**Kick-off: a robot that stirs and levels stored grain**

Grain tipped into flat stores and bins lies in peaks, warms, and crusts over. Today people walk on it with shovels, which is slow and dangerous. Store operators want a self-propelled machine that travels over the pile, loosens it in depth and levels the top. They run it themselves and pay for its repairs, so worn or broken parts must come off with ordinary tools, in the store.

What we need:

- **Volume:** 200 a year.
- **Depth:** loosen at least 1.6 m below the surface. Later versions should reach about 3.5 m from the same machine.
- **Travel:** at least 1 m/min over loose grain, without sinking in.
- **Access:** through a hatch 950 mm wide.
- **Mass:** 38 kg complete. Two people carry it, and it may hang from one grip.
- **Supply:** 400 V, 50 Hz, three phases, from a 16 A five-pin IEC 60309 socket, up to 50 m away. The phase order differs from store to store.
- **Power:** 2.2 kW drive rating, as several machines share a feeder.
- **Duty:** eight hours unattended, in dust and condensation. Electrical parts IP44 or better.
- **Control:** a gloved hand must be able to stop it. It must not start in the wrong sense, or restart by itself after an overload. A buried machine must come out without digging.
- **Grain differs:** the operator must be able to adapt the machine to loose or firm grain by hand.
- **Cost:** works cost of 1,900 euros at most.

We are a sheet-metal and machine shop. The tooling budget is 5,000 euros in all, and our press brake can't fold a deep tray on all four sides.

# The design

**Loads behind the brief**

The machine works at 2.2 kW and may stall in a crust. I assume that the grain pulls the stirring tool down with 800 N, and that its tip sees 75 N sideways when it digs in from lying flat. The grip must bear the whole machine, 430 N. The two grain forces are estimates.

**Decisions**

1. **Ride on a dish.** Weight and pull make 1,230 N. The flat sole, less its openings, has about 0.19 m², so it presses with 6.5 kPa. Four wheels with contact patches of 100 x 50 mm would press with 62 kPa and dig in. The dish is 840 mm across and passes the hatch.

2. **Let the grain do the pushing.** An auger lifts grain into a chamber under the deck. The chamber is closed in front and at the sides, and open behind. Grain packs against the front wall and drives the dish forward. Tracks would need a second drive inside the 38 kg. The auger moves 4,222 mm² x 80 mm pitch x 490 rpm = 0.166 m³/min when full, less 5 % for the flight's own steel. Through an outlet of 404 x 219 mm that gives 1.8 m/min. The chamber is 158 mm wide in front and splays at 19° a side to about 410 mm at the rim.

3. **One auger, and two plates against its torque.** Two augers turning opposite ways would cancel their torque, but a second core and flight add 8.7 kg before any motor. Instead, two plates dip into the grain 474 mm apart. A 100 Nm start puts 100 / 0.474 = 211 N on each. They slide through 140 mm and are clamped by hand knobs, so the operator sets them deeper in loose grain.

4. **A two-pole motor with a helical reducer.** Direct drive at 2,850 rpm would run the 80 mm flight's rim at 12 m/s and batter the kernels; 490 rpm gives 2 m/s. The motor gives 2,200 / 298 = 7.4 Nm. Through 5.82 : 1 at 96 % that is 41 Nm, with about 100 Nm at the start.

5. **Hang the auger from the gearbox alone.** A foot bearing would run in grain and need a frame down in the pile. So the output bearings take the bending: 75 N x 2.1 m = 157 Nm, over 70.5 mm, is 2.2 kN. With the gear forces I estimate 3.4 kN on the upper bearing, a 6205 with a static rating of 7.8 kN. The gear motor is bought with these reinforced bearings. A milled wedge leans it 8° forward, so the auger's tip trails.

6. **Lead that bending into the walls.** A 3 mm deck alone is too limp. An 8 mm plate under it spans from wall to wall and is (8/3)³ = 19 times as stiff. Ribs outside the walls tie them to the deck. Two longer ribs run to the handle's bosses, so that the 2 mm cone skin doesn't carry the machine alone.

7. **Keep welds off the auger's most bent part.** The core is S355 tube, 32 x 4 mm. Where it enters its journal it sees 75 N x 1.92 m = 144 Nm, or 66 MPa, reversing at every turn. A weld there would crack first. The flight is therefore stitched over its lowest 8 turns only. The highest stitch sees 51 Nm, or 23 MPa each way. The journal is shrunk on, and the flight's upper end is welded to a skirt that stands clear of the core.

8. **A socket for changing augers.** The journal slides 72 mm into a steel sleeve and is held by one M10 cross bolt, reached through the outlet. At 100 Nm each shear plane carries 100 / 0.038 = 2.6 kN, or 45 MPa on 58 mm². The sleeve is keyed to the 30 mm shaft, and an M10 end screw clamps it with about 27 kN, far above the auger's pull.

9. **Aluminium sheet, no dies.** The same hull in steel would weigh about 20 kg more. A press tool or mould for an 840 mm dish would break the tooling budget. So the hull is cut, rolled, spun and welded, and the flighting is bought by the metre. These choices also serve the cost aim.

10. **Plain switchgear instead of electronics.** A phase-sequence relay blocks the start key on a wrongly wired socket, and a disc in the plug swaps two phases. The overload relay is set to hand reset, since one that resets as it cools would start the auger again with the white key still held. The contactor stays open until someone presses the blue button in the switch box's lid, whose plunger reaches down to the relay, and then a key. The start key and the white key are let go first, as the auger otherwise runs at the blue button's press. To back out, the operator turns the disc and holds the white key; the auger then unscrews itself from the pile. The red stop key stands 3 mm proud, so a flat glove finds it.

11. **Cables stay on the machine's top.** The plug lies on the deck. A short cable enters the switch box through a gland, with a clamp inside that takes the lead's pull; the earth core lies in a loop and goes taut last. A second cable rises from the box's back to the motor. With 1.5 mm² cores, a 50 m lead has about 0.67 Ω a core and drops about 35 V at a 30 A start.

**How the pieces are made**

- Deck, walls, ribs, seat plate: 5052 sheet, laser cut; the front wall is folded.
- Cone halves: laser cut and rolled. Pan: spun, then routed. Both 2 mm.
- Motor seat: milled 6061. Handle bosses: turned 6061.
- Pockets: sawn 75 mm square tube. Auger core: sawn precision tube, its upper end ground.
- Deflector: laser-cut stainless 301.
- Torque plates: 5 mm sheet, folded. Pocket caps: folded steel, zinc plated.
- Sleeve, journal, tip, end washer: turned steel. The sleeve's bores are ground after its flight is welded on.
- Switch box: floor and ends folded from one sheet, front and back welded on, because of the brake. Powder coated.
- Bought: gear motor, flighting, switchgear, plug and coupler, glands, handle, knobs, fasteners.

**Order of assembly**

1. Press the clinch nuts and earth stud into the deck, then weld front wall, seat plate, motor seat, side walls and ribs to it.
2. Add cone, bosses, pan and pockets in the jig. Dress the edges that people hold.
3. Fit the handle.
4. Screw down the switch box, wire it and close it, before the motor overhangs it.
5. Bolt on the gear motor from below with four M8 screws. Fit deflector, sleeve, end washer and end screw.
6. Connect the motor, then fit plates, caps and knobs.
7. At the store, push the greased auger in and fit its cross bolt.

For service, auger, plates and gear motor each come off with hand tools. The switchgear clips on a rail.

**Against the brief**

- Depth 1.6 m: met, 1.84 m below the sole.
- Later 3.5 m version: to be tested. The socket takes longer augers, but their strength at a stall needs its own proof. Dug in from the level, 75 N x 3.6 m = 270 Nm would bend the core to 123 MPa, over the 115 MPa it bears in its journal, so it must start with its tip on the grain.
- Travel 1 m/min: to be tested; 1.8 m/min holds only with a full flight.
- Not sinking: to be tested; 6.5 kPa is a mean. The auger pulls behind the sole's middle, so the pressure at the rear is to be worked out.
- Hatch 950 mm: met, 840 mm.
- Mass 38 kg: missed. I estimate 43.6 kg, of which the gear motor is 19 kg. With the auger off, about 34 kg is left to carry.
- Hanging from one grip: to be tested at 4 x 430 = 1,720 N, the usual margin of lifting gear, as the handle is a bought part.
- Supply and 2.2 kW: met, 4.6 A of 16 A. At 50 m a start keeps (365 / 400)² = 83 % of its torque, or 83 Nm against the rated 41 Nm. The 50 m lead is bought separately and isn't in the mass.
- Eight hours in dust and condensation: to be tested for motor temperature. The switch box has no drain or breather yet and needs one before release.
- IP44: met by the ratings of motor (IP55), buttons (IP65) and plug (IP44). The switch box is to be tested.
- Stop: met while the red key is free, as it cuts the contactor's coil in both senses and its 3 mm stroke lies proud of the other keys; missed once grain covers it, until the hand box has a stop key.
- Wrong phase order: met for the start key alone; missed if a glove presses the white key with it, as the auger then turns backwards while the key is held.
- No self-restart: met in normal running and in backing out, as the overload relay stays tripped until it is reset by hand.
- Backing out: missed once grain covers the disc and the white key, or the blue button after an overload; otherwise to be tested in a real pile.
- Setting for the grain: met, 140 mm by hand. Whether loose grain holds the plates at 211 N is to be tested.
- Repairs with ordinary tools: met for auger, coupling, plates, gear motor and switchgear; missed for the welded hull.
- 200 a year, works cost 1,900 euros, tooling 5,000 euros: not costed; bought parts, shop hours, jigs and the pan's spinning former must be added up for that volume before release. Sheet work without dies, bought flighting and the catalogue drive serve it.

Two weak spots remain. The auger has no guard, since it must work in the pile, so the machine must be unplugged before it is lifted. And the flight's upper turns lie unwelded round the core, so their hold at a stall needs a test.

To be done next, as the model that follows has none of it yet; all six hold up its release, and so do the tests named above, save that of the 3.5 m version:

1. A feeler switch in the sole must open the holding circuit when the dish leaves the grain, so that the auger then turns only while a key is held. Until then, stopping by itself when lifted is missed. The switch's place, its travel and its seal against grain are to be worked out. Hollows may stop it too; that needs a test.
2. The white key must move to a hand box on a cable, used in sight of the machine but clear of the pile, and the disc to the lead's plug at the socket. The hand box must stop the auger and reset the overload relay too, or a buried machine that has tripped still needs digging. The length of its cable, the cable's way clear of the auger and the wiring of the reset are to be worked out.
3. Ask the buyer whether the auger may be carried apart; if not, at least 43.6 - 38 = 5.6 kg must come off, first from the gear motor.
4. Ask whether a bare hull will do as a spare part; if not, the pan must be screwed on.
5. The coupling's flight turns about 0.27 m inside the open outlet, within a hand's reach even on the grain. A guard that lets the grain pass is to be worked out.
6. Ask whether the store is zoned for dust explosions; if so, motor, switchgear and plug must be rated for that zone.

design.py (build123d, millimetres) builds the pieces and their assembly, and ends with product, the parts list, where each made piece names the folder of its shop programs. Its other words: bodies: what moves as one, the first standing still; joins: how the copies of a body hold; joints: a tree, each at 0 in the pose drawn; after: joints that move first; holds_by: the pair that keeps a setting, or hand, or load; stops: copies that meet at the end of a range; couples: gears, screws, belts and cables; cables: drawn only; order: each copy with the way it comes from, and how far; show: about six seconds of the product at work; stands: false if it is held, hung or bolted down; mounted: what a wall, door or bench holds; comes_out: pulls right out; digs: goes into the ground; carries: the load of its use; yearly: how many are made in a year; spec: the ratings, loads, sizes and flows of such a product; drives: what moves each axis; tools: tool points with their payload; tolerances: datums, sizes and fits that matter, by piece. Part 1 of 3:

FILE: design.py
"""A self-propelled grain stirrer. The handle is in front (-y), the outlet behind (+y), and the auger's tip is at z = 0."""

import math

from build123d import *


def sin(angle):
    return math.sin(math.radians(angle))


def cos(angle):
    return math.cos(math.radians(angle))


def tan(angle):
    return math.tan(math.radians(angle))


# Hull. Its heights are measured from the sole, which rides on the grain.
DISH_R = 420
RIM_Z = 50
DECK_R = 183
DECK_Z = 222
SKIN_T = 2  # cone and pan
PLATE_T = 3  # deck, chamber and ribs
WELD_GAP = 0.2
SLIP_GAP = 0.5  # round the openings of pan and cone, which pass over parts that welding has moved
UNDER_DECK = DECK_Z - PLATE_T
CONE_SLOPE = math.degrees(math.atan2(UNDER_DECK - RIM_Z, DISH_R - DECK_R))
CONE_LEAN = SKIN_T * sin(CONE_SLOPE)  # a square-cut edge lies so much further in on the inside
SOLE_R = 295
PAN_BEND = 50
PAN_SLOPE = 30
PAN_KNEE = (SOLE_R + PAN_BEND * sin(PAN_SLOPE), PAN_BEND * (1 - cos(PAN_SLOPE)))
PAN_FLANK = ((DISH_R - PAN_KNEE[0]) * sin(CONE_SLOPE) + (RIM_Z - SKIN_T - PAN_KNEE[1]) * cos(CONE_SLOPE) - SKIN_T - WELD_GAP) / sin(CONE_SLOPE + PAN_SLOPE)

# Grain chamber: a front wall across the dish's centre and two side walls that splay out to the rim
CHAMBER_HALF = 79  # half the front wall
SPLAY = 19
CHAMBER_BEND = 4
WALL_FLANGE = 30
TAB_X = 40  # two tabs locate the front wall in the deck
TAB_W = 20
TAB_H = 2.5
TAB_SLOT = (TAB_W + 2 * WELD_GAP, PLATE_T + 2 * WELD_GAP)
RIB_TAB = 60  # so far under the deck each rib has a tab in its wall
PLATE_TAB = 100  # so far along each side wall the seat plate has a tab in it
RIB_TOP = 65
RIB_H = 120
RIB_TOE = 12
RIB_NOTCH = 8
RIB_ALONG = 70
SEAT_PLATE_T = 8  # under the deck, from wall to wall: the auger's bending moment of 150 Nm stresses it to 31 MPa
SEAT_PLATE_L = 200


def along_wall(radius):
    """How far from its front corner a side wall's outer face reaches that radius."""
    return math.sqrt(radius**2 - (CHAMBER_HALF * cos(SPLAY)) ** 2) - CHAMBER_HALF * sin(SPLAY)


def wall_point(along, out=0.0):
    """The point in plan so far along the +x side wall, and so far outside it."""
    return (CHAMBER_HALF + along * sin(SPLAY) + out * cos(SPLAY), along * cos(SPLAY) - out * sin(SPLAY))


WALL_L = along_wall(DISH_R)
WALL_SETBACK = (CHAMBER_BEND + PLATE_T) * tan((90 - SPLAY) / 2)
WALL_OUTLINE = [(WALL_FLANGE, 0), (along_wall(SOLE_R + 15), 0), (WALL_L, RIM_Z - SKIN_T), (WALL_L, UNDER_DECK), (WALL_FLANGE, UNDER_DECK)]

# Pockets, torque plates and their clamps
POCKET = 75
POCKET_T = 3
POCKET_R = 3
POCKET_H = 245
POCKET_X = 237
POCKET_Y = -68
POCKET_IN = POCKET / 2 - POCKET_T
KNOB_Z = 215
KNOB_D = 40
KNOB_STUD = 25
KNOB_PITCH = 1.25
KNOB_HOLE = 10
KNOB_TURNS = 12  # until it is out of its nut
BLADE_T = 5  # a hand's push of 150 N on the raised stem stresses it to 107 MPa
BLADE_PLAY = 1.5  # a side, in the pocket's raw and welded bore
BLADE_W = 2 * (POCKET_IN - BLADE_PLAY)
BLADE_L = 414  # at full depth 28 of the stem stand above the cap, for a gloved hand
BLADE_BEND = 7.5
BLADE_CORNER = 6
BLADE_UP = 2  # the blade's lower edge when it is right up
FLANK_H = 180  # folded flanks guide the blade in its pocket
FLANK_LEG = 54  # its edge stays 2 off the pocket's rear wall
FLANK_TOE = 2  # degrees past square: the tips have 3.4 a side, and 2.1 with bend, angle and bore all at their worst
FLANK_CLIP = 25
FLANK_LEAD = (6, 15)  # a ramp on the upper corner leads each flank into the pocket
FLANK_OUTLINE = [(0, 0), (FLANK_LEG - FLANK_CLIP, 0), (FLANK_LEG, FLANK_CLIP), (FLANK_LEG, FLANK_H - FLANK_LEAD[1]), (FLANK_LEG - FLANK_LEAD[0], FLANK_H), (0, FLANK_H)]
RELIEF = 8
SLOT_W = 9  # for M8
TRAVEL = 140
SLOT_L = TRAVEL + 8
SLOT_MID = KNOB_Z - BLADE_UP + TRAVEL / 2
DEPTHS = (100, 10)
CAP_T = 3
CAP_BEND = 3
CAP_LEG_W = 66  # the cap's leg is the clamp's back jaw
CAP_LEG_H = 48
CAP_LIP_H = 16  # a lip inside the rear wall keeps the jaw up to the stem
CAP_LIP_PLAY = 0.7  # more than the scatter of bends, stem and tube together, 0.6
CAP_CORNER = 3
CAP_FACE = BLADE_T - POCKET_IN
CAP_FLAT = (CAP_FACE + CAP_T + CAP_BEND, POCKET_IN - CAP_LIP_PLAY - CAP_T - CAP_BEND)
CAP_RELIEF = 2
WELD_NUT_PILOT = 10.5  # DIN 929 M8

# Bow handle
HANDLE_R = 250
HANDLE_HOLES = 120
HANDLE_L = 146
HANDLE_W = 22
HANDLE_H = 42
HANDLE_FOOT = 13
HANDLE_SINK = 2.2  # the feet lie so far under the cone's tangent plane
BOSS_D = 20
BOSS_H = 36
BOSS_THREAD = 16
BOSS_DRILLED = 21
BOSS_HOLE = BOSS_D + 0.25
HANDLE_RIB_X = (HANDLE_HOLES - BOSS_D - PLATE_T) / 2  # a rib beside each boss takes the handle's load off the skin
HANDLE_RIB_H = 89
HANDLE_RIB_TOP = 168
HANDLE_RIB_L = 280

# Motor seat. Heights on the drive are measured along the auger, from the seat's face.
TILT = 8
SEAT_Y = 81
SEAT_H = 16
SEAT_X = (-58, 78)
SEAT_D = 116
SEAT_CORNER = 10
SPIGOT_D = 80  # B14 face, size 120: spigot 80 j6, four holes on a circle of 100
SEAT_BORE = SPIGOT_D + 0.2  # welding draws the bore a little
FLANGE_PCD = 100
FLANGE_BOLT = FLANGE_PCD / 2 * cos(45)
SEAT_GRIP = 9
SEAT_HOLE = 9
SEAT_COUNTERBORE = 15
WINDOW = 94  # in the deck; a pilot under the seat fits it
WINDOW_R = 10
WINDOW_LAND = 4  # the seat plate's window leaves room for its weld
WINDOW_Y = SEAT_Y + SEAT_H * tan(TILT)

# Gearbox: two helical stages in line, 5.82 : 1
PINION_Z = 17
WHEEL_Z = 41
MODULE = 1.25
HELIX = 15
STAGE = WHEEL_Z / PINION_Z
CENTRES = MODULE * (PINION_Z + WHEEL_Z) / 2 / cos(HELIX)
GEARBOX_X = (-50, 73)
GEARBOX_D = 80
GEARBOX_H = 104.5
GEARBOX_WALL = 5
GEARBOX_MID = sum(GEARBOX_X) / 2
GEARBOX_W = GEARBOX_X[1] - GEARBOX_X[0]
FOOT_D = 96
FOOT_H = 16
COVER_SCREWS = [(x, y) for x in (GEARBOX_X[0] + 7, GEARBOX_X[1] - 7) for y in (7 - GEARBOX_D / 2, GEARBOX_D / 2 - 7)]
GEARBOX_RIBS = (66, 86)
FOOT_RIBS = (-12, 12, 59)
SHAFT_D = 30  # DIN 748 shaft end 30 k6 x 60, DIN 6885 key 8 x 7, DIN 332 end thread M10; 155 Nm bend it to 59 MPa
SHAFT_L = 60
SPIGOT_L = 24  # the spigot is a neck that holds the lower output bearing and both seals
SHOULDER = -SPIGOT_L - 2
UNDERCUT_R = 0.8  # DIN 509 E 0.8 x 0.3, which leaves the shoulder's face whole
UNDERCUT_DEPTH = 0.3
UNDERCUT_W = 2.5
KEY_W = 8
KEY_H = 7
KEY_L = 50
KEY_SUNK = 4
KEYWAY_RISE = 3.3
KEYWAY_TOP = SHAFT_D / 2 + KEYWAY_RISE
KEY_AT = SHOULDER - SHAFT_L / 2
OUTPUT_SEALS = (-23.5, -16)
# The output bearings are 70 apart. Digging in (157 Nm) and the gears together put 3.4 kN on the upper, a 6205 (C0 7.8 kN,
# 2800 h at that load), and 2.8 kN on the lower, a 6007 (C0 10.2 kN). The lower takes the auger's pull, the upper its push
OUTPUT_LOW = -6
OUTPUT_HIGH = 64
END_FLOAT = 0.3
GEAR_FLOOR = 24
COUNTER_LOW = 28
COUNTER_HIGH = 101.5
SECOND_STAGE = 41
SECOND_W = 22
WHEEL_SEAT = 25
BEARING_PLATE_T = 18
LEDGES = (-31.5, 24, 21)  # the bearing plate lies on three ledges: beyond the first x, and beyond the second x and this y
PLATE_SCREWS = [(x, side * y) for x, y in ((-38, 14), (32, 28)) for side in (-1, 1)]
PLATE_SCREW_SUNK = 7
PLATE_DOWELS = [(-38, 0), (46, 28)]
FIRST_STAGE = 83
FIRST_W = 16
OIL_PLUG = (20, 90)
GEARBOX_PLATE = (44, 24, 68)
BEARINGS = {"6007": (35, 62, 14), "6205": (25, 52, 15), "6204": (20, 47, 14), "6202": (15, 35, 11), "6001": (12, 28, 8)}
CIRCLIPS = {62: (55, 65, 2), 25: (23.9, 31, 1.2), 15: (14.3, 19, 1)}

# Motor: frame 90 L, two poles, 2.2 kW
MOTOR_RPM = 2850
COVER_Z = GEARBOX_H + 0.5  # on a hard gasket
COVER_T = 8
COVER_PILOT = 4  # enters the gear room, and centres the motor's pinion on its wheel
COVER_STUD = (6, 30)
COVER_STUD_IN = 13
MOTOR_SEAL = 116
MOTOR_LOW = 126
MOTOR_HIGH = 330
ROTOR_FLOAT = 0.5  # over the upper bearing; weight and the pinion's thrust keep the rotor on the lower one
FRAME_Z = (174, 322)
FRAME_R = 70
STATOR_R = 65
BORE_R = 36
STACK = (200, 296)
SLOTS = 24  # each takes 55 wires of 0.9: 220 turns a phase, in star on 400 V 50 Hz
SLOT_MOUTH = 2.5  # the coils go in through it
TOOTH_W = 4
TOOTH_TIP = 1.2
YOKE = 15.5
END_TURN = 24
TIE_R = 82
FIN_T = 2.5
FIN_PITCH = 10
FINS = 10
CORNER_W = 30
COWL_Z = (318, 388)
COWL_SIDE = 91
COWL_CORNER = 97
COWL_FLAT = 40
COWL_BEVEL = (10, 14)
COWL_T = 1
COWL_SCREW = 332
VENT = 7
VENT_PITCH = 10
VENT_R = 70
GRILLE_R = 76  # the grille is a round panel, pressed down into the cowl's top
GRILLE_SUNK = 2
FAN_Z = 352
FAN_R = 74
FAN_BLADES = 7
TERMINAL_Z = 221
TERMINAL_W = 100
TERMINAL_H = 92
TERMINAL_FACE = 97
TERMINAL_LID = 27
TERMINAL_SCREWS = (84, 76)
ENTRY_Y = -80
ENTRY_PITCH = 40
POST_PITCH = 20
BOARD_Y = -84
RATING_PLATE = (56, 76, 250)
LIFTING_EYE = (-78, 287)
LIFTING_LUG = (8, 20)
TERMINAL_PAD = (14, 10, 8)  # cast on top of the terminal box's base

# Coupling and auger
# The end screw, of class 8.8, is tightened to 48 Nm and clamps washer, sleeve and deflector on the shaft's shoulder with 27 kN.
# That presses the shoulder's 180 mm2 with 150 MPa, or 260 if it took all of the bending too; its C45 yields at 340 or more, and the
# hard-rolled deflector at 1000. The end washer bridges the bore with 440 MPa, against the 750 of 42CrMo4 as sold
DEFLECTOR_D = 78
DEFLECTOR_T = 2
DEFLECTOR_BORE = SHAFT_D + 2 * (UNDERCUT_R - UNDERCUT_DEPTH) + 0.2  # clears the undercut's radius
SLEEVE_TOP = SHOULDER - DEFLECTOR_T
SLEEVE_D = 52
SLEEVE_AF = 46
SLEEVE_FLAT = 24
SOCKET_D = 38
END_WASHER = (37, 10.5, 10)
END_SCREW_L = 30
JOURNAL_D = SOCKET_D - 0.08
JOURNAL_L = 72
SLEEVE_L = SHAFT_L + END_WASHER[2] + 2 + JOURNAL_L
MOUTH = SLEEVE_TOP - SLEEVE_L
CROSS_D = 10.5
CROSS_AT = 34  # above the sleeve's mouth
NOSE_D = 36  # a tapered nose, a narrow land and an entry groove let the journal start askew without wedging
NOSE_L = 10
NOSE_LAND = 2
ENTRY_D = 36.5
ENTRY_L = 14
COLLAR_D = 42
COLLAR_H = 4
SKIRT_D = 40  # under the collar; it stands clear of the core, so it isn't bent, and takes the flight's upper weld
SKIRT_BORE = 33
SKIRT_L = 40
SKIRT_END = -COLLAR_H - SKIRT_L
AUGER_L = 2000  # one of a range from 1.5 to 4 m, which the socket takes in turn
# The core is a precision tube, EN 10305-1, that runs unbroken into the coupling. Its bending reverses at every turn, so only its lowest
# 680 mm carry welds. With 75 N at the tip, the highest stitch sees 51 Nm, a range of 46 MPa, under the 58 that a dressed toe (FAT 100) bears
# for good; the level auger's own weight gives 9 MPa there. At the journal the bare tube sees 144 Nm, +-66 MPa, and bears +-115 for good in its
# shrink fit. Longer augers are stitched over the same length, and lie with their tip on the grain to start (+-39 MPa at 4 m)
CORE_D = 32
CORE_T = 4
CORE_BORE = CORE_D - 2 * CORE_T
JOURNAL_BORE = 31.8  # H7, shrunk on the core's ground end
CORE_SEAT_D = JOURNAL_BORE + 0.06  # ground to h6, which makes the fit H7/s6
CORE_IN = JOURNAL_L - NOSE_L  # above the sleeve's mouth
CORE_SEAT_L = CORE_IN + COLLAR_H + 1
PLUG_D = CORE_BORE - 0.3
PLUG_L = 25
TIP_L = 30
TIP_LAND = 6
TIP_D = 4
CORE_L = AUGER_L - NOSE_L - TIP_L
CORE_END = MOUTH + CORE_IN - CORE_L
FLIGHT_D = 80
FLIGHT_PITCH = 80
FLIGHT_T = (6, 3)  # at its root and at its edge, which rolling thins
FLIGHT_TURNS = 23 + 3 / 8  # the part turn at the top is cut back to the skirt
# The turns above the stitches lie round the core without a weld; their heavy section bears the motor's stall in a crust
STITCHED_TURNS = 8  # from the tip
FLIGHT_START = CORE_END + 8
TOP_FLIGHT_D = 90  # on the sleeve; it carries the grain on to 180 above the sole, close under the chamber's roof
TOP_FLIGHT_T = (4, 2)
TOP_FLIGHT_TURNS = 1.25
TOP_FLIGHT_START = MOUTH + CROSS_AT - FLIGHT_PITCH / 4  # the cross bolt lies between its turns, inside its rim
LEAD_IN = 1

# Switch box
BOX_Y = -70
LID_L = 230
LID_W = 105
BOX_TOP = 100
LID_H = 22
BOX_T = 1.5
BOX_BEND = 1.5
BOX_R = BOX_BEND + BOX_T
BOX_L = LID_L - 5
BOX_W = LID_W - 5
LID_GAP = 0.2  # at the folded corners
GASKET_T = 4  # foam at its free thickness; lid and box squeeze it to 2.5
STANDOFF_D = 7.1  # self-clinching, M4: the screws clamp the lid on four of them
STANDOFF_L = 4
BOX_H = BOX_TOP - STANDOFF_L
WALL_H = BOX_H - BOX_T
LEDGE = 8  # the rim is the gasket's land, so wide all round
EAR = 20  # it widens at the corners for the standoffs
LID_SCREWS = (204, 80)
LID_HOLE = 5
BOX_SCREWS = (170, 70)
RAIL_X = (-98, 109)  # EN 60715 top-hat rail 35 x 7.5
RAIL_STUDS = (-92, 44)
RAIL_T = 1
RAIL_Z = BOX_T + 7.5
LUG_T = 1
EARTH_STUD = (44, 34)  # box, lid and hull each have their own
LID_STUD = (35, 30)
HULL_STUD = (-10, -35)
BUTTON = (42, 40)
BUTTON_HOLE = 22.5  # IEC 60947-5-1
BUTTON_STROKE = 3
BEZEL = (55, 30)
KEY_FIELD = (49, 24)
KEY_PLAY = 0.2
KEY_DEPTH = 8
STOP_PROUD = BUTTON_STROKE  # over the other two keys, so that a flat or gloved hand stops the auger
MIDDLE_KEY = 8  # the white bar between start and stop is the reverse key; a thumb may press it with the start key, which is then dead
CONTACT_PITCH = 10
CONTACT_X = (-CONTACT_PITCH, 0, CONTACT_PITCH)  # start, reverse, stop
CONTACT_ENTRIES = (28, 40)  # behind the bezel
GLAND_HOLE = 20.5  # M20 x 1.5
GLAND_SEAL = (20, 27, 1.5)
SEAL_SQUEEZED = 1.2
INLET = (-16, 50)
CLAMP_NUT = 7  # a cable clamp screws on the inlet gland inside the box, and takes the lead's pull
CLAMP_JAW = (26, 10, 7)
CLAMP_GAP = 2
CLAMP_SCREWS = 18
CLAMP_SCREW_L = 16
CLAMP_MID = CLAMP_NUT + CLAMP_JAW[1] / 2
OUTLET = (84, 64)
TERMINAL_PITCH = 5.2
TERMINAL_X = [-78 + TERMINAL_PITCH * i for i in range(5)]  # L1, L2, L3, neutral, earth
FUSE_X = -50
RELAY_X = -36
CONTACTOR_X = -2
OVERLOAD_X = 81
RESET_X = 8  # the overload relay's reset button lies so far off its middle, and is pressed through the lid
RESET_D = 29
RESET_L = BOX_TOP + SEAL_SQUEEZED - RAIL_Z - 59 - 1  # the plunger is set to end 1 over the relay's button
STARTER_W = 45
BONDING_X = CONTACTOR_X + (STARTER_W + TERMINAL_PITCH) / 2
END_STOPS = (TERMINAL_X[0] - TERMINAL_PITCH, OVERLOAD_X + (STARTER_W + TERMINAL_PITCH) / 2)
POLE = 8.6

# Mated plug and coupler, IEC 60309, 16 A, five pins
CEE_AT = (-106, 92)
CEE_HEADING = 20
CEE_PITCH = 8  # the coupler lies on one flat of its tapered body
CEE_R = 33
CEE_BODY = 42
CEE_NUT_R = 16
CEE_PLUG_L = 104
CEE_COUPLER_L = 140
CEE_PINS = 26.5 / 2
INVERTER_D = 24  # a screwdriver turns this disc with the pins L1 and L2 half round, and so reverses the phase order
LEAD_D = 10  # the lead and the motor cable, with cores of 1.5 mm2

LOW = (Align.CENTER, Align.CENTER, Align.MIN)
HIGH = (Align.CENTER, Align.CENTER, Align.MAX)


def outline(points, plane=Plane.XZ):
    """A closed polygon on that plane, to extrude or revolve."""
    area = sum(a[0] * b[1] - a[1] * b[0] for a, b in zip(points, [*points[1:], points[0]]))
    return plane * Face(Wire.make_polygon(points if area > 0 else points[::-1]))


def stepped(*steps):
    """The half section of a shaft from (diameter, from, to) steps."""
    return outline([(0, steps[0][1]), *[(d / 2, z) for d, *ends in steps for z in ends], (0, steps[-1][2])])


def chamber_plan(out):
    """The chamber's plan, so much larger all round, running out past the rim."""
    front, rear = wall_point(-out * tan((90 - SPLAY) / 2), out), wall_point(WALL_L + 100, out)
    return [front, rear, (-rear[0], rear[1]), (-front[0], front[1])]


def cone_z(radius):
    return RIM_Z + (DISH_R - radius) * tan(CONE_SLOPE)


GRAIN_Z = (TIP_L - CORE_END) * cos(TILT) + TIP_D / 2 * sin(TILT) - DECK_Z - SEAT_H
HULL = Location((0, 0, GRAIN_Z))
DRIVE = HULL * Location((0, SEAT_Y, DECK_Z + SEAT_H), (TILT, 0, 0))
COUNTER = DRIVE * Location((CENTRES, 0, 0))
HANDLE = Location((0, -HANDLE_R, cone_z(HANDLE_R)), (CONE_SLOPE, 0, 0)) * Location((0, 0, -HANDLE_SINK))
BOX = HULL * Location((0, BOX_Y, DECK_Z))
PANEL = BOX * Location((BUTTON[0], -BOX_W / 2, BUTTON[1]), (90, 0, 0))
BUTTON_AT = PANEL * Location((0, 0, SEAL_SQUEEZED))
INLET_AT = BOX * Location((-BOX_L / 2, *INLET), (0, -90, 0)) * Rotation(0, 0, 30)
OUTLET_AT = BOX * Location((OUTLET[0], BOX_W / 2, OUTLET[1]), (-90, 0, 0))
RESET_AT = BOX * Location((OVERLOAD_X + RESET_X, 0, BOX_TOP), (0, 0, 30))  # turned so that the nut's corners clear rim and gasket
MOTOR_ENTRY = DRIVE * Location((TERMINAL_W / 2, ENTRY_Y, TERMINAL_Z - ENTRY_PITCH / 2), (0, 90, 0))
CEE = HULL * Location((*CEE_AT, DECK_Z + CEE_R * cos(CEE_PITCH)), (0, 0, -CEE_HEADING)) * Rotation(CEE_PITCH - 90, 0, 0)


# ---------------------------------------------------------------- hull


def cone_skin():
    """The outside of the +x half, as it is cut and rolled."""
    with BuildPart() as openings:
        extrude(outline(chamber_plan(WELD_GAP + CONE_LEAN / 3), Plane.XY), amount=DECK_Z)
        Box(WELD_GAP, 3 * DISH_R, DECK_Z, align=LOW)
    slant = Edge.make_line((0, -DISH_R, RIM_Z), (0, -DECK_R, UNDER_DECK))
    return Face.revolve(slant, 180, Axis.Z).cut(*openings.solids()).face()


def make_cone(side):
    """Half of the cone; the two halves meet in a seam under the handle."""
    skin = cone_skin()
    with BuildPart() as cone:
        thicken(skin, amount=-math.copysign(SKIN_T, skin.normal_at().Z))
        with BuildSketch(), Locations((POCKET_X, POCKET_Y)):
            RectangleRounded(POCKET + 2 * SLIP_GAP, POCKET + 2 * SLIP_GAP, POCKET_R + SLIP_GAP)
        extrude(amount=DECK_Z, mode=Mode.SUBTRACT)
        with Locations(HANDLE * Location((HANDLE_HOLES / 2, 0, 0))):
            Hole(BOSS_HOLE / 2, BOSS_H)
        if side < 0:
            mirror(about=Plane.YZ, mode=Mode.REPLACE)
    return cone.part


def make_right_cone():
    return make_cone(1)


def make_left_cone():
    return make_cone(-1)


def make_pan():
    """The sole that rides on the grain. Its inside is z = 0."""
    edge = (PAN_KNEE[0] + PAN_FLANK * cos(PAN_SLOPE), PAN_KNEE[1] + PAN_FLANK * sin(PAN_SLOPE))

    def under(point):
        return (point[0] + SKIN_T * sin(PAN_SLOPE), point[1] - SKIN_T * cos(PAN_SLOPE))

    with BuildPart() as pan:
        with BuildSketch(Plane.XZ):
            with BuildLine():
                Polyline((SOLE_R, 0), (0, 0), (0, -SKIN_T), (SOLE_R, -SKIN_T))
                RadiusArc((SOLE_R, -SKIN_T), under(PAN_KNEE), -(PAN_BEND + SKIN_T))
                Polyline(under(PAN_KNEE), under(edge), edge, PAN_KNEE)
                RadiusArc(PAN_KNEE, (SOLE_R, 0), PAN_BEND)
            make_face()
        revolve(axis=Axis.Z)
        with BuildSketch() as openings:
            Polygon(*chamber_plan(SLIP_GAP), align=None)
            fillet(openings.vertices().group_by(Axis.Y)[0], CHAMBER_BEND + PLATE_T + SLIP_GAP)
            with Locations((POCKET_X, POCKET_Y), (-POCKET_X, POCKET_Y)):
                RectangleRounded(POCKET + 2 * SLIP_GAP, POCKET + 2 * SLIP_GAP, POCKET_R + SLIP_GAP)
        extrude(amount=2 * RIM_Z, both=True, mode=Mode.SUBTRACT)
    return pan.part


def make_deck():
    """The round top and the fan that roofs the outlet."""
    with BuildPart() as deck:
        with BuildSketch():
            Polygon(*chamber_plan(0), align=None)
            Circle(DISH_R, mode=Mode.INTERSECT)
            Circle(DECK_R)
            with Locations((0, WINDOW_Y)):
                RectangleRounded(WINDOW, WINDOW, WINDOW_R, mode=Mode.SUBTRACT)
            with Locations((TAB_X, PLATE_T / 2), (-TAB_X, PLATE_T / 2)):
                Rectangle(*TAB_SLOT, mode=Mode.SUBTRACT)
            with Locations((0, BOX_Y)), GridLocations(*BOX_SCREWS, 2, 2):
                Circle(CLINCH[0] / 2, mode=Mode.SUBTRACT)
            with Locations((HULL_STUD[0], BOX_Y + HULL_STUD[1])):
                Circle(5 / 2, mode=Mode.SUBTRACT)
        extrude(amount=PLATE_T)
    return deck.part


def make_seat_plate():
    """It nests in the front wall and locates the side walls. It is welded to all three, and to the deck round its window."""
    with BuildPart() as plate:
        with BuildSketch() as plan:
            Polygon(*chamber_plan(-PLATE_T - WELD_GAP / 2), align=None)
            Rectangle(2 * DISH_R, 2 * SEAT_PLATE_L, mode=Mode.INTERSECT)
            chamfer(plan.vertices().group_by(Axis.Y)[0], RIB_NOTCH)
            with Locations(Location(wall_point(PLATE_TAB, -PLATE_T), -SPLAY)):
                tab = Rectangle(2 * TAB_H, TAB_W)
            mirror(tab, about=Plane.YZ)
            with Locations((0, WINDOW_Y)):
                RectangleRounded(WINDOW + 2 * WINDOW_LAND, WINDOW + 2 * WINDOW_LAND, WINDOW_R + WINDOW_LAND, mode=Mode.SUBTRACT)
        extrude(amount=SEAT_PLATE_T)
    return plate.part


def make_front_wall():
    """The grain presses on it and drives the machine. Its two flanges butt on the side walls."""
    half = CHAMBER_HALF - WALL_SETBACK
    with BuildPart() as wall:
        Box(half, PLATE_T, UNDER_DECK, align=Align.MIN)
        with Locations((TAB_X, PLATE_T / 2, UNDER_DECK)):
            Box(TAB_W, PLATE_T, TAB_H, align=LOW)
        with Locations((HANDLE_RIB_X, 0, UNDER_DECK - RIB_TAB)):
            Box(TAB_SLOT[1], 3 * PLATE_T, TAB_SLOT[0], mode=Mode.SUBTRACT)
        root = outline([(0, 0), (PLATE_T, 0), (PLATE_T, UNDER_DECK), (0, UNDER_DECK)], Plane.YZ.offset(half))
        revolve(root, Axis((half, CHAMBER_BEND + PLATE_T, 0), (0, 0, 1)), 90 - SPLAY)
        side = Plane((CHAMBER_HALF, 0, 0), x_dir=(sin(SPLAY), cos(SPLAY), 0), z_dir=(cos(SPLAY), -sin(SPLAY), 0))
        extrude(outline([(WALL_SETBACK, 0), (WALL_FLANGE, 0), (WALL_FLANGE, UNDER_DECK), (WALL_SETBACK, UNDER_DECK)], side), amount=-PLATE_T)
        mirror(about=Plane.YZ)
    return wall.part


def make_side_wall():
    """Its lower edge follows the pan."""
    with BuildPart() as wall:
        with BuildSketch(Plane.XZ):
            Polygon(*WALL_OUTLINE, align=None)
            with Locations((PLATE_TAB, UNDER_DECK)):
                Rectangle(TAB_SLOT[0], 2 * (SEAT_PLATE_T + WELD_GAP), mode=Mode.SUBTRACT)
            with Locations((RIB_ALONG, UNDER_DECK - RIB_TAB)):
                Rectangle(*TAB_SLOT, rotation=90, mode=Mode.SUBTRACT)
        extrude(amount=PLATE_T / 2, both=True)
    return wall.part


RIB_ROOT = [(RIB_NOTCH, 0), (0, -RIB_NOTCH), *[(x, side * TAB_W / 2 - RIB_TAB) for x, side in ((0, 1), (-TAB_H, 1), (-TAB_H, -1), (0, -1))]]
RIB_OUTLINE = [*RIB_ROOT, (0, -RIB_H), (RIB_TOE, -RIB_H), (RIB_TOP, -RIB_TOE), (RIB_TOP, 0)]


def make_rib():
    """A gusset between deck and chamber wall; its notch clears their weld."""
    with BuildPart() as rib:
        extrude(outline(RIB_OUTLINE), amount=PLATE_T / 2, both=True)
    return rib.part


HANDLE_RIB_OUTLINE = [*RIB_ROOT, (0, -HANDLE_RIB_H), (HANDLE_RIB_L, -HANDLE_RIB_H), (HANDLE_RIB_L, RIB_NOTCH - HANDLE_RIB_H), (HANDLE_RIB_TOP, 0)]


def make_handle_rib():
    """Runs from the front wall, under the deck and clear of the cone, to a handle boss."""
    with BuildPart() as rib:
        extrude(outline(HANDLE_RIB_OUTLINE), amount=PLATE_T / 2, both=True)
    return rib.part


def make_seat():
    """The wedge that tilts the gear motor. Its face is z = 0."""
    underside = Plane((0, 0, -SEAT_H / cos(TILT)), x_dir=(1, 0, 0), z_dir=(0, sin(TILT), cos(TILT)))
    with BuildPart() as seat:
        with BuildSketch(), Locations((sum(SEAT_X) / 2, 0)):
            RectangleRounded(SEAT_X[1] - SEAT_X[0], SEAT_D, SEAT_CORNER)
        extrude(amount=-2 * SEAT_H)
        split(bisect_by=underside)
        with BuildSketch(underside):
            RectangleRounded(WINDOW - 2 * WELD_GAP, WINDOW - 2 * WELD_GAP, WINDOW_R)
        extrude(amount=-TAB_H)
        CounterSinkHole(SEAT_BORE / 2, SEAT_BORE / 2 + LEAD_IN / 2, counter_sink_angle=90)
        with GridLocations(2 * FLANGE_BOLT, 2 * FLANGE_BOLT, 2, 2):
            Hole(SEAT_HOLE / 2)
        with Locations((0, 0, -SEAT_GRIP)), GridLocations(2 * FLANGE_BOLT, 2 * FLANGE_BOLT, 2, 2):
            Cylinder(SEAT_COUNTERBORE / 2, 2 * SEAT_H, align=HIGH, mode=Mode.SUBTRACT)
    return seat.part


def make_pocket():
    with BuildPart() as pocket:
        with BuildSketch():
            RectangleRounded(POCKET, POCKET, POCKET_R)
            Rectangle(2 * POCKET_IN, 2 * POCKET_IN, mode=Mode.SUBTRACT)
        extrude(amount=POCKET_H)
        with Locations(Location((0, -POCKET / 2, KNOB_Z), (90, 0, 0))):
            Hole(KNOB_HOLE / 2, 2 * POCKET_T)
    return pocket.part


def make_handle_boss():
    """Gives the handle's foot a flat seat and a blind M6 thread."""
    with BuildPart() as boss:
        Cylinder(BOSS_D / 2, BOSS_H, align=HIGH)
        chamfer(boss.edges().filter_by(GeomType.CIRCLE), LEAD_IN / 2)
        Hole(5 / 2, BOSS_DRILLED)
        Hole(6 / 2, BOSS_THREAD)
    return boss.part


# ---------------------------------------------------------------- torque plates


def make_torque_plate():
    """A slotted stem over a channel blade. The origin is the middle of its lower front edge."""
    outer = BLADE_BEND + BLADE_T
    half = BLADE_W / 2 - outer
    with BuildPart() as plate:
        with BuildSketch(Plane.XZ) as web:
            Rectangle(2 * half, BLADE_L, align=(Align.CENTER, Align.MIN))
            with Locations((0, FLANK_H + RELIEF)):
                Rectangle(BLADE_W, BLADE_L - FLANK_H - RELIEF, align=(Align.CENTER, Align.MIN))
            fillet(web.vertices().group_by(Axis.Y)[-1], BLADE_CORNER)
            with Locations((0, SLOT_MID)):
                SlotOverall(SLOT_L, SLOT_W, rotation=90, mode=Mode.SUBTRACT)
        extrude(amount=-BLADE_T)
        root = outline([(0, 0), (BLADE_T, 0), (BLADE_T, FLANK_H), (0, FLANK_H)], Plane.YZ.offset(half))
        bend = revolve(root, Axis((half, outer, 0), (0, 0, 1)), 90 + FLANK_TOE)
        out = Vector(cos(FLANK_TOE), sin(FLANK_TOE), 0)
        side = Plane(Vector(half, outer, 0) + outer * out, x_dir=(-out.Y, out.X, 0), z_dir=out)
        flank = extrude(outline(FLANK_OUTLINE, side), amount=-BLADE_T)
        mirror([bend, flank], about=Plane.YZ)
    return plate.part


def make_pocket_cap():
    """Covers the pocket; the knob draws its leg against the stem. The origin is the middle of the pocket's mouth."""
    front, rear = CAP_FLAT
    with BuildPart() as cap:
        with BuildSketch(), Locations((0, (front + rear) / 2)):
            RectangleRounded(POCKET, rear - front - 2 * CAP_RELIEF, CAP_CORNER)
            Rectangle(CAP_LEG_W, rear - front)
        extrude(amount=CAP_T)
        for y, side, height in ((front, -1, CAP_LEG_H), (rear, 1, CAP_LIP_H)):
            with BuildSketch(Plane.XZ.offset(-y)):
                Rectangle(CAP_LEG_W, CAP_T, align=(Align.CENTER, Align.MIN))
            revolve(axis=Axis((0, y, -CAP_BEND), (-side, 0, 0)), revolution_arc=90)
            with BuildSketch(Plane.XZ.offset(-y - side * (CAP_BEND + CAP_T / 2))) as leg:
                with Locations((0, -CAP_BEND)):
                    Rectangle(CAP_LEG_W, height - CAP_BEND, align=(Align.CENTER, Align.MAX))
                fillet(leg.vertices().group_by(Axis.Y)[0], CAP_CORNER)
            extrude(amount=CAP_T / 2, both=True)
        with Locations(Location((0, CAP_FACE, KNOB_Z - POCKET_H), (90, 0, 0))):
            Hole(WELD_NUT_PILOT / 2 + 0.1, CAP_T)
    return cap.part


# ---------------------------------------------------------------- coupling and auger


def make_deflector():
    """Turns under the gearbox's neck and keeps grain off the seals. It is also the hard spacer between shoulder and sleeve."""
    with BuildPart() as deflector:
        with BuildSketch():
            Circle(DEFLECTOR_D / 2)
            Circle(DEFLECTOR_BORE / 2, mode=Mode.SUBTRACT)
            Rectangle(KEYWAY_TOP + 0.2, KEY_W + 0.4, align=(Align.MIN, Align.CENTER), mode=Mode.SUBTRACT)
        extrude(amount=DEFLECTOR_T)
    return deflector.part


def make_sleeve():
    """The coupling: keyed bore 30 H7 above, the auger's socket below. Its mouth is z = 0."""
    step, c = SLEEVE_L - SHAFT_L, LEAD_IN
    with BuildPart() as sleeve:
        bore = [(SHAFT_D / 2 + c, SLEEVE_L), (SHAFT_D / 2, SLEEVE_L - c), (SHAFT_D / 2, step), (SOCKET_D / 2, step), (SOCKET_D / 2, c), (SOCKET_D / 2 + c, 0)]
        skin = [(SLEEVE_D / 2 - c, 0), (SLEEVE_D / 2, c), (SLEEVE_D / 2, SLEEVE_L - c), (SLEEVE_D / 2 - c, SLEEVE_L)]
        revolve(outline(bore + skin), Axis.Z)
        Box(KEYWAY_TOP, KEY_W, SLEEVE_L, align=(Align.MIN, Align.CENTER, Align.MIN), mode=Mode.SUBTRACT)
        with Locations((0, 0, CROSS_AT)):
            Cylinder(CROSS_D / 2, 2 * SLEEVE_D, rotation=(90, 0, 0), mode=Mode.SUBTRACT)
            with GridLocations(0, SLEEVE_AF + 10, 1, 2):
                Box(SLEEVE_D, 10, SLEEVE_FLAT, mode=Mode.SUBTRACT)
    return sleeve.part


def make_end_washer():
    """Hangs the sleeve, and with it the auger's pull, on the shaft's end screw."""
    outside, bore, thick = END_WASHER
    with BuildPart() as washer:
        Cylinder(outside / 2, thick, align=HIGH)
        chamfer(washer.edges().filter_by(GeomType.CIRCLE), LEAD_IN / 2)
        Hole(bore / 2)
    return washer.part


def journal_skin():
    """The journal's outside as (diameter, z), from its nose down to its collar."""
    groove, ramp = CORE_IN - NOSE_LAND, JOURNAL_D - ENTRY_D
    nose = [(NOSE_D, JOURNAL_L), (JOURNAL_D, CORE_IN), (JOURNAL_D, groove)]
    entry = [(ENTRY_D, groove - 2 * ramp), (ENTRY_D, groove - ENTRY_L + ramp), (JOURNAL_D, groove - ENTRY_L)]
    return nose + entry + [(JOURNAL_D, 0), (COLLAR_D, 0), (COLLAR_D, -COLLAR_H)]


SKIRT_OUTSIDE = [(SKIRT_D - 2 * LEAD_IN, SKIRT_END), (SKIRT_D, SKIRT_END + LEAD_IN), (SKIRT_D, -COLLAR_H)]
SKIRT_INSIDE = [(SKIRT_BORE + LEAD_IN, SKIRT_END), (SKIRT_BORE, SKIRT_END + LEAD_IN / 2), (SKIRT_BORE, -COLLAR_H - LEAD_IN), (JOURNAL_BORE, -COLLAR_H)]


def make_journal():
    """The auger's drive end, a bush over the core. The collar's face, which stops on the sleeve, is z = 0."""
    floor = [(JOURNAL_BORE, CORE_IN), (CORE_BORE, CORE_IN), (CORE_BORE, JOURNAL_L)]
    with BuildPart() as journal:
        revolve(outline([(d / 2, z) for d, z in journal_skin() + SKIRT_OUTSIDE[::-1] + SKIRT_INSIDE + floor]), Axis.Z)
        with Locations((0, 0, CROSS_AT)):
            Cylinder(CROSS_D / 2, 2 * SLEEVE_D, rotation=(90, 0, 0), mode=Mode.SUBTRACT)
    return journal.part


def make_core():
    """Its lower end is z = 0. The cross bolt passes through it and the journal."""
    seat = CORE_L - CORE_SEAT_L
    with BuildPart() as core:
        revolve(stepped((CORE_D, 0, seat), (CORE_SEAT_D, seat, CORE_L)), Axis.Z)
        Hole(CORE_BORE / 2)
        with Locations((0, 0, CORE_L - CORE_IN + CROSS_AT)):
            Cylinder(CROSS_D / 2, 2 * SLEEVE_D, rotation=(90, 0, 0), mode=Mode.SUBTRACT)
    return core.part


def make_tip():
    c = LEAD_IN
    with BuildPart() as tip:
        plug = [(0, PLUG_L), (PLUG_D / 2 - c, PLUG_L), (PLUG_D / 2, PLUG_L - c), (PLUG_D / 2, 0)]
        revolve(outline(plug + [(CORE_D / 2, 0), (CORE_D / 2, -TIP_LAND), (TIP_D / 2, -TIP_L), (0, -TIP_L)]), Axis.Z)
    return tip.part


def make_flighting(shaft, outside, thickness, turns, hub):
    """A length of right-handed flighting, as a flight mill rolls it and sells it by the metre. It starts on +x, and its last part turn lies on the hub."""
    root, seat, rim, (thick, thin), whole = (shaft + WELD_GAP) / 2, (hub + WELD_GAP) / 2, outside / 2, thickness, math.ceil(turns) - 1

    def section(start, end):
        inner, outer = (thick + (thin - thick) * (r - root) / (rim - root) for r in (start, end))
        return outline([(start, -inner / 2), (end, -outer / 2), (end, outer / 2), (start, inner / 2)])

    with BuildPart() as flight:
        turn, rest = (sweep(section(start, rim), Edge.make_helix(FLIGHT_PITCH, share * FLIGHT_PITCH, root), is_frenet=True, mode=Mode.PRIVATE)
                      for start, share in ((root, 1), (seat, turns - whole)))
        ends = [part.faces().filter_by(GeomType.PLANE).sort_by(Axis.Z) for part in (turn, rest)]
        sides = [Pos(0, 0, i * FLIGHT_PITCH) * face for i in range(whole) for face in turn.faces() - ends[0]]
        step = [section(root, seat)] if hub > shaft else []
        last = [Pos(0, 0, whole * FLIGHT_PITCH) * face for face in [*step, *(rest.faces() - [ends[1][0]])]]
        add(Solid(Shell([ends[0][0], *sides, *last])).fix())
    return flight.part


# ---------------------------------------------------------------- switch box


def fold(plane, reach, height, start, end):
    """One folded side with its bend: it stands at reach along the plane's x, and runs from start to end along its normal."""
    with BuildPart() as side:
        with BuildSketch(plane.offset(start)):
            with Locations((reach - BOX_R, BOX_R)):
                Circle(BOX_R)
                Circle(BOX_BEND, mode=Mode.SUBTRACT)
                Rectangle(BOX_R, BOX_R, align=(Align.MIN, Align.MAX), mode=Mode.INTERSECT)
            with Locations((reach, BOX_R)):
                Rectangle(BOX_T, height - BOX_R, align=(Align.MAX, Align.MIN))
        extrude(amount=end - start)
    return side.part


def make_switch_box():
    """The floor, with both ends folded up."""
    half = BOX_W / 2 - BOX_T
    end = fold(Plane.XZ, BOX_L / 2, WALL_H, -half, half)
    with BuildPart() as box:
        Box(BOX_L - 2 * BOX_R, 2 * half, BOX_T, align=LOW)
        with PolarLocations(0, 2):
            add(end)
        with GridLocations(*BOX_SCREWS, 2, 2):
            Hole(5.5 / 2, 2 * BOX_T)
        with Locations(HULL_STUD):
            Hole(5.5 / 2, 2 * BOX_T)
        with Locations(*[(x, 0) for x in RAIL_STUDS], EARTH_STUD):
            Hole(5 / 2, 2 * BOX_T)
        with Locations(BOX.inverse() * INLET_AT):
            Hole(GLAND_HOLE / 2, 2 * BOX_T)
    return box.part


def box_side(at, hole):
    # Front and back are welded on: the brake can't fold so deep a box on all four sides, and folded corners stay open
    with BuildPart() as side:
        with BuildSketch() as blank:
            Rectangle(BOX_L, WALL_H, align=(Align.CENTER, Align.MIN))
            fillet(blank.vertices().group_by(Axis.Y)[0], BOX_R)
            with Locations(at):
                Circle(hole / 2, mode=Mode.SUBTRACT)
        extrude(amount=BOX_T)
    return side.part


def make_box_front():
    return box_side(BUTTON, BUTTON_HOLE)


def make_box_back():
    return box_side(OUTLET, GLAND_HOLE)


def make_box_lid():
    """A folded tray, built open side up. Its long sides run on past its ends."""
    length, width, ear = LID_L - 2 * BOX_R, LID_W - 2 * BOX_R, BOX_R + BOX_T
    end = fold(Plane.XZ, LID_L / 2, LID_H, -width / 2, width / 2)
    side = fold(Plane.YZ, LID_W / 2, LID_H, -length / 2, length / 2)
    with BuildPart() as lid:
        Box(length, width, BOX_T, align=LOW)
        with PolarLocations(0, 2):
            add([end, side])
        with Locations((0, 0, ear)):
            with GridLocations(LID_L - BOX_T, 0, 2, 1):
                Box(BOX_T, LID_W - 2 * (BOX_T + LID_GAP), LID_H - ear, align=LOW)
            with GridLocations(0, LID_W - BOX_T, 1, 2):
                Box(LID_L, BOX_T, LID_H - ear, align=LOW)
        with GridLocations(*LID_SCREWS, 2, 2):
            Hole(LID_HOLE / 2, 2 * BOX_T)
        with Locations((OVERLOAD_X + RESET_X, 0)):
            Hole(BUTTON_HOLE / 2, 2 * BOX_T)
        with Locations((LID_STUD[0], -LID_STUD[1])):
            Hole(5 / 2, 2 * BOX_T)
    return lid.part


def sealing_frame(corner, hole, thickness):
    with BuildPart() as frame:
        with BuildSketch():
            RectangleRounded(BOX_L, BOX_W, corner)
            RectangleRounded(BOX_L - 2 * EAR, BOX_W - 2 * LEDGE, 2, mode=Mode.SUBTRACT)
            RectangleRounded(BOX_L - 2 * LEDGE, BOX_W - 2 * EAR, 2, mode=Mode.SUBTRACT)
            with GridLocations(*LID_SCREWS, 2, 2):
                Circle(hole / 2, mode=Mode.SUBTRACT)
        extrude(amount=thickness)
    return frame.part


def make_box_rim():
    """One flat frame, welded on all four walls, on which the whole gasket bears."""
    return sealing_frame(1, STANDOFF_D, BOX_T)


def make_lid_gasket():
    return sealing_frame(2, STANDOFF_D + 2, GASKET_T)


# ---------------------------------------------------------------- bought: the gear motor, outside


def cowl_section(inset, z):
    """The motor's section: four crowned sides and four flat corners."""
    reach, half = COWL_CORNER - inset, COWL_FLAT / 2 - inset / 3
    x, y = (reach + half) * cos(45), (reach - half) * cos(45)
    side = [Edge.make_three_point_arc((x, -y, z), (COWL_SIDE - inset, 0, z), (x, y, z)), Edge.make_line((x, y, z), (y, x, z))]
    return Face(Wire([edge.rotate(Axis.Z, 90 * i) for i in range(4) for edge in side]))


def make_cowl():
    (low, top), (inset, drop) = COWL_Z, COWL_BEVEL
    cells = range(-VENT_R // VENT_PITCH, VENT_R // VENT_PITCH + 1)
    vents = [(i * VENT_PITCH, j * VENT_PITCH) for i in cells for j in cells if max(abs(i), abs(j)) > 1 and math.hypot(i, j) * VENT_PITCH < VENT_R]
    with BuildPart() as cowl:
        loft([cowl_section(0, low), cowl_section(0, top - drop), cowl_section(inset, top)], ruled=True)
        loft([cowl_section(COWL_T, low - 1), cowl_section(COWL_T, top - drop - COWL_T / 2), cowl_section(inset + COWL_T / 2, top - COWL_T)], ruled=True, mode=Mode.SUBTRACT)
        with Locations((0, 0, top - COWL_T)):
            Cone(GRILLE_R - GRILLE_SUNK + COWL_T / 2, GRILLE_R + COWL_T / 2, GRILLE_SUNK, align=HIGH)
        with Locations((0, 0, top)):
            Cone(GRILLE_R - GRILLE_SUNK, GRILLE_R, GRILLE_SUNK, align=HIGH, mode=Mode.SUBTRACT)
        with BuildSketch(Plane.XY.offset(top - GRILLE_SUNK)):
            with Locations(*vents):
                Rectangle(VENT, VENT)
            Circle(3)
        extrude(amount=-2 * COWL_T, mode=Mode.SUBTRACT)
        with Locations((0, 0, COWL_SCREW)), PolarLocations(COWL_SIDE, 4):
            Cylinder(4.5 / 2, 6, rotation=(0, 90, 0), mode=Mode.SUBTRACT)
    return cowl.part


def make_motor_housing():
    """The finned frame, with four hollow corners for the tie bolts and the terminal box's base."""
    low, top = FRAME_Z
    face = Plane((0, -TERMINAL_FACE, TERMINAL_Z), x_dir=(1, 0, 0), z_dir=(0, -1, 0))
    with BuildPart() as housing:
        with BuildSketch(Plane.XY.offset(low)):
            with GridLocations(FIN_PITCH, 0, FINS, 1):
                Rectangle(FIN_T, 2 * COWL_SIDE)
            with GridLocations(0, FIN_PITCH, 1, FINS):
                Rectangle(2 * COWL_SIDE, FIN_T)
            with PolarLocations(0, 2, 45, 180):
                Rectangle(2 * COWL_CORNER, CORNER_W)
            add(cowl_section(2 * COWL_T, 0), mode=Mode.INTERSECT)
            with PolarLocations(TIE_R, 4, 45):
                Rectangle(20, CORNER_W - 6, mode=Mode.SUBTRACT)
            Circle(FRAME_R)
        extrude(amount=top - low)
        with BuildSketch(face):
            RectangleRounded(TERMINAL_W, TERMINAL_H, 8)
        extrude(amount=50 - TERMINAL_FACE)
        with Locations((0, LIFTING_EYE[0], TERMINAL_Z + TERMINAL_H / 2 - 8)), GridLocations(TERMINAL_W - LIFTING_LUG[0], 0, 2, 1):
            Box(*LIFTING_LUG, COWL_Z[0] - TERMINAL_Z - TERMINAL_H / 2 + 6, align=LOW)
        with Locations((0, TERMINAL_PAD[1] / 2 - TERMINAL_FACE, TERMINAL_Z + TERMINAL_H / 2)):
            Box(*TERMINAL_PAD, align=LOW)
        with Locations((0, *LIFTING_EYE)), GridLocations(TERMINAL_W - LIFTING_LUG[0], 0, 2, 1):
            Cylinder(9 / 2, LIFTING_LUG[0] + 1, rotation=(0, 90, 0), mode=Mode.SUBTRACT)
        with BuildSketch(face):
            RectangleRounded(TERMINAL_W - 10, TERMINAL_H - 8, 4)
            with GridLocations(*TERMINAL_SCREWS, 2, 2):
                Rectangle(10, 10, mode=Mode.SUBTRACT)
        extrude(amount=64 - TERMINAL_FACE, mode=Mode.SUBTRACT)
        with Locations((0, 0, low)):
            Cylinder(FRAME_R, top - low, align=LOW)
        with BuildSketch(face.offset(-TERMINAL_FACE - BOARD_Y)), Locations((0, 6)):
            Rectangle(20, 20)
        extrude(amount=-20)
        with Locations((0, 0, low)):
            Cylinder(STATOR_R, top - low, align=LOW, mode=Mode.SUBTRACT)
        with Locations(face), GridLocations(*TERMINAL_SCREWS, 2, 2):
            Hole(4 / 2, 14)
        with Locations((0, -FRAME_R, STACK[0] - END_TURN / 2)):
            Box(52, 30, 10, mode=Mode.SUBTRACT)  # the winding's leads pass here
        with Locations(*entries()):
            Hole(20 / 2, 12)
            Cylinder(15, 30, align=LOW, mode=Mode.SUBTRACT)
    return housing.part


def entries():
    """The terminal box's four M20 entries; the last takes the gland."""
    return [Location((side * TERMINAL_W / 2, ENTRY_Y, TERMINAL_Z + up * ENTRY_PITCH / 2), (0, 90 * side, 0)) for side in (-1, 1) for up in (1, -1)]


def make_terminal_lid():
    """Its rim is z = 0."""
    with BuildPart() as lid:
        with BuildSketch():
            RectangleRounded(TERMINAL_W, TERMINAL_H, 8)
        extrude(amount=TERMINAL_LID, taper=5)
        fillet(lid.edges().group_by(Axis.Z)[-1], 3)
        with BuildSketch():
            RectangleRounded(TERMINAL_W - 10, TERMINAL_H - 10, 4)
            with GridLocations(*TERMINAL_SCREWS, 2, 2):
                Rectangle(14, 14, mode=Mode.SUBTRACT)
        extrude(amount=TERMINAL_LID - 3, mode=Mode.SUBTRACT)
        with Locations((0, 0, TERMINAL_LID)):
            with GridLocations(0, 8, 1, 8):
                Box(TERMINAL_W - 16, 3, 2, mode=Mode.SUBTRACT)
            with GridLocations(*TERMINAL_SCREWS, 2, 2):
                CounterBoreHole(4.5 / 2, 4.2, 9)
    return lid.part


def make_blind_plug():
    with BuildPart() as plug:
        revolve(stepped((20, -6, 0), (28, 0, 4)), Axis.Z)
        fillet(plug.edges().group_by(Axis.Z)[-1], 1.5)
        with Locations((0, 0, 4)):
            Box(16, 2, 4, mode=Mode.SUBTRACT)
    return plug.part

def make_rating_plate():
    """On the fins of the near side."""
    width, height, middle = RATING_PLATE
    with BuildPart() as plate:
        extrude(cowl_section(COWL_T, middle - height / 2), amount=height, dir=(0, 0, 1))
        extrude(cowl_section(2 * COWL_T, middle - height / 2), amount=height, dir=(0, 0, 1), mode=Mode.SUBTRACT)
        with BuildSketch(Plane.YZ), Locations((0, middle)):
            RectangleRounded(width, height - 1, 3)
        extrude(amount=-COWL_CORNER, mode=Mode.INTERSECT)
    return plate.part


def make_gearbox_plate():
    """The gearbox's own rating plate, on its near side."""
    width, height, middle = GEARBOX_PLATE
    with BuildPart() as plate:
        with BuildSketch(Plane.YZ.offset(GEARBOX_X[0])), Locations((0, middle)):
            RectangleRounded(width, height, 2)
        extrude(amount=-COWL_T)
    return plate.part


def gearbox_section(z, inset=0):
    with BuildSketch(Plane.XY.offset(z)) as section, Locations((GEARBOX_MID, 0)):
        RectangleRounded(GEARBOX_W - 2 * inset, GEARBOX_D - 2 * inset, 7 - inset)
    return section.sketch


def gear_room(z, inset=0):
    """The room for the gears, with the corners left standing for the cover's studs."""
    with BuildSketch(Plane.XY.offset(z)) as room:
        with Locations((GEARBOX_MID, 0)):
            RectangleRounded(GEARBOX_W - 2 * (GEARBOX_WALL + inset), GEARBOX_D - 2 * (GEARBOX_WALL + inset), 20 - inset)
    return room.sketch


def make_gear_housing():
    """The output shaft goes in from below with its lower bearing, which a circlip keeps; the gears go in from above."""
    (_, seat, width), (_, groove, clip) = BEARINGS["6007"], CIRCLIPS[62]
    (_, counter, depth), (left, right, side), top = BEARINGS["6202"], LEDGES, OUTPUT_LOW + width + END_FLOAT
    with BuildPart() as housing:
        extrude(gearbox_section(0), amount=GEARBOX_H)
        with BuildSketch(), Locations((GEARBOX_MID, 0)):
            RectangleRounded(GEARBOX_W + 4, FOOT_D, 10)
        extrude(amount=FOOT_H / 2)
        with GridLocations(2 * FLANGE_BOLT, 2 * FLANGE_BOLT, 2, 2):
            Cylinder(10, FOOT_H + 10, align=LOW)
        with Locations(*[(x, 0) for x in FOOT_RIBS]), GridLocations(0, GEARBOX_D - 2, 1, 2):
            Cylinder(6, FOOT_H + 6, align=LOW)
        with Locations((GEARBOX_MID, 0, GEARBOX_RIBS[0])):
            Box(GEARBOX_W - 20, GEARBOX_D + 3, 4)
        with Locations((GEARBOX_MID, GEARBOX_D / 2, GEARBOX_RIBS[1])):
            Box(GEARBOX_W - 20, 3, 4)
        Cylinder(SPIGOT_D / 2 - 0.01, SPIGOT_L, align=HIGH)
        chamfer(housing.edges().group_by(Axis.Z)[0], LEAD_IN / 2)
        extrude(gear_room(OUTPUT_HIGH), amount=GEARBOX_H, mode=Mode.SUBTRACT)
        with BuildSketch(Plane.XY.offset(GEAR_FLOOR)):
            with Locations((left, 0)):
                Rectangle(right - left, GEARBOX_D, align=(Align.MIN, Align.CENTER))
                Rectangle(GEARBOX_W, 2 * side, align=(Align.MIN, Align.CENTER))
            add(gear_room(0), mode=Mode.INTERSECT)
        extrude(amount=GEARBOX_H, mode=Mode.SUBTRACT)
        with Locations((CENTRES, 0, GEAR_FLOOR)):
            Cylinder(counter / 2 + 3.6, COUNTER_LOW + depth - GEAR_FLOOR, align=LOW)
        with Locations((CENTRES, 0, COUNTER_LOW)):
            Cylinder(counter / 2, depth, align=LOW, mode=Mode.SUBTRACT)
            Cylinder(counter / 2 - 3, 2, mode=Mode.SUBTRACT)
        neck = ((seat, -SPIGOT_L, OUTPUT_LOW - clip), (groove, OUTPUT_LOW - clip, OUTPUT_LOW), (seat, OUTPUT_LOW, top))
        revolve(stepped(*neck, (seat - 8, top, top + 6), (SHAFT_D + 2, top + 6, SECOND_STAGE)), Axis.Z, mode=Mode.SUBTRACT)
        with GridLocations(2 * FLANGE_BOLT, 2 * FLANGE_BOLT, 2, 2):
            Cylinder(8 / 2, FOOT_H + 4, align=LOW, mode=Mode.SUBTRACT)
        for places, d, deep in ((PLATE_SCREWS, 6, 17), (PLATE_DOWELS, 5, 8)):
            with Locations(*[(x, y, OUTPUT_HIGH) for x, y in places]):
                Hole(d / 2, deep)
        with Locations(*[(x, y, GEARBOX_H) for x, y in COVER_SCREWS]):
            Hole(COVER_STUD[0] / 2, COVER_STUD_IN + 3)
        with Locations(Location((OIL_PLUG[0], -GEARBOX_D / 2, OIL_PLUG[1]), (90, 0, 0))):
            Hole(10 / 2, GEARBOX_WALL + 1)
    return housing.part


def make_gearbox_gasket():
    with BuildPart() as gasket:
        extrude(gearbox_section(GEARBOX_H), amount=COVER_Z - GEARBOX_H)
        extrude(gear_room(GEARBOX_H), amount=2, mode=Mode.SUBTRACT)
        with Locations(*[(x, y, GEARBOX_H) for x, y in COVER_SCREWS]):
            Hole(6.6 / 2, 2)
    return gasket.part


def make_oil_plug():
    with BuildPart() as plug:
        revolve(stepped((10, -GEARBOX_WALL, 0), (16, 0, 4)), Axis.Z)
        with BuildSketch(Plane.XY.offset(4)):
            RegularPolygon(2.5, 6, major_radius=False)
        extrude(amount=-4, mode=Mode.SUBTRACT)
    return plug.part


def make_drive_shield():
    """The motor's lower end shield, which is also the gearbox's cover and holds the countershaft's upper bearing."""
    top, neck, pilot, (_, counter, width) = FRAME_Z[0], COVER_Z + COVER_T, COVER_Z - COVER_PILOT, BEARINGS["6001"]
    with BuildPart() as shield:
        extrude(gear_room(pilot, 0.01), amount=COVER_PILOT)
        chamfer(shield.edges().group_by(Axis.Z)[0], LEAD_IN / 2)
        extrude(gearbox_section(COVER_Z), amount=COVER_T)
        with Locations((0, 0, neck)):
            Box(30, GEARBOX_D - 1, 26, align=LOW)
        revolve(outline([(0, neck), (39, neck), (39, 128), (58, 136), (FRAME_R + 2, top - 22), (FRAME_R + 2, top), (STATOR_R, top), (STATOR_R, top + 2), (0, top + 2)]), Axis.Z)
        web = extrude(outline([(30, neck), (49, neck), (52, 126), (FRAME_R + 6, top - 26), (FRAME_R + 6, top), (30, top)]), amount=7, both=True)
        mirror(web, about=Plane.YZ)
        lug = extrude(outline([(48, 134), (TIE_R - 6, top - 28), (COWL_CORNER - 4, top - 12), (COWL_CORNER - 2, top), (48, top)]), amount=CORNER_W / 2 - 4, both=True, mode=Mode.PRIVATE)
        with PolarLocations(0, 4, 45):
            add(lug)
        seats = [(0, pilot), (20, pilot), (20, MOTOR_SEAL + 7), (22, MOTOR_SEAL + 7), (22, MOTOR_LOW), (26, MOTOR_LOW), (26, 146)]
        revolve(outline(seats + [(31, 146), (32, 132), (54, 140), (STATOR_R + 1, top - 20), (STATOR_R + 1, top - 6), (STATOR_R - 3, top - 2), (STATOR_R - 3, top + 2), (0, top + 2)]), Axis.Z, mode=Mode.SUBTRACT)
        with Locations((CENTRES, 0, COUNTER_HIGH + width + END_FLOAT)):
            Cylinder(counter / 2, 2 * width, align=HIGH, mode=Mode.SUBTRACT)
            Cylinder(counter / 2 - 2.5, 1, mode=Mode.SUBTRACT)
        with Locations((0, 0, top)), PolarLocations(TIE_R, 4, 45):
            Hole(6 / 2, 12)
        with Locations(*[(x, y, neck) for x, y in COVER_SCREWS]):
            Hole(6.6 / 2, COVER_T)
            Cylinder(6, 8, align=LOW, mode=Mode.SUBTRACT)
    return shield.part
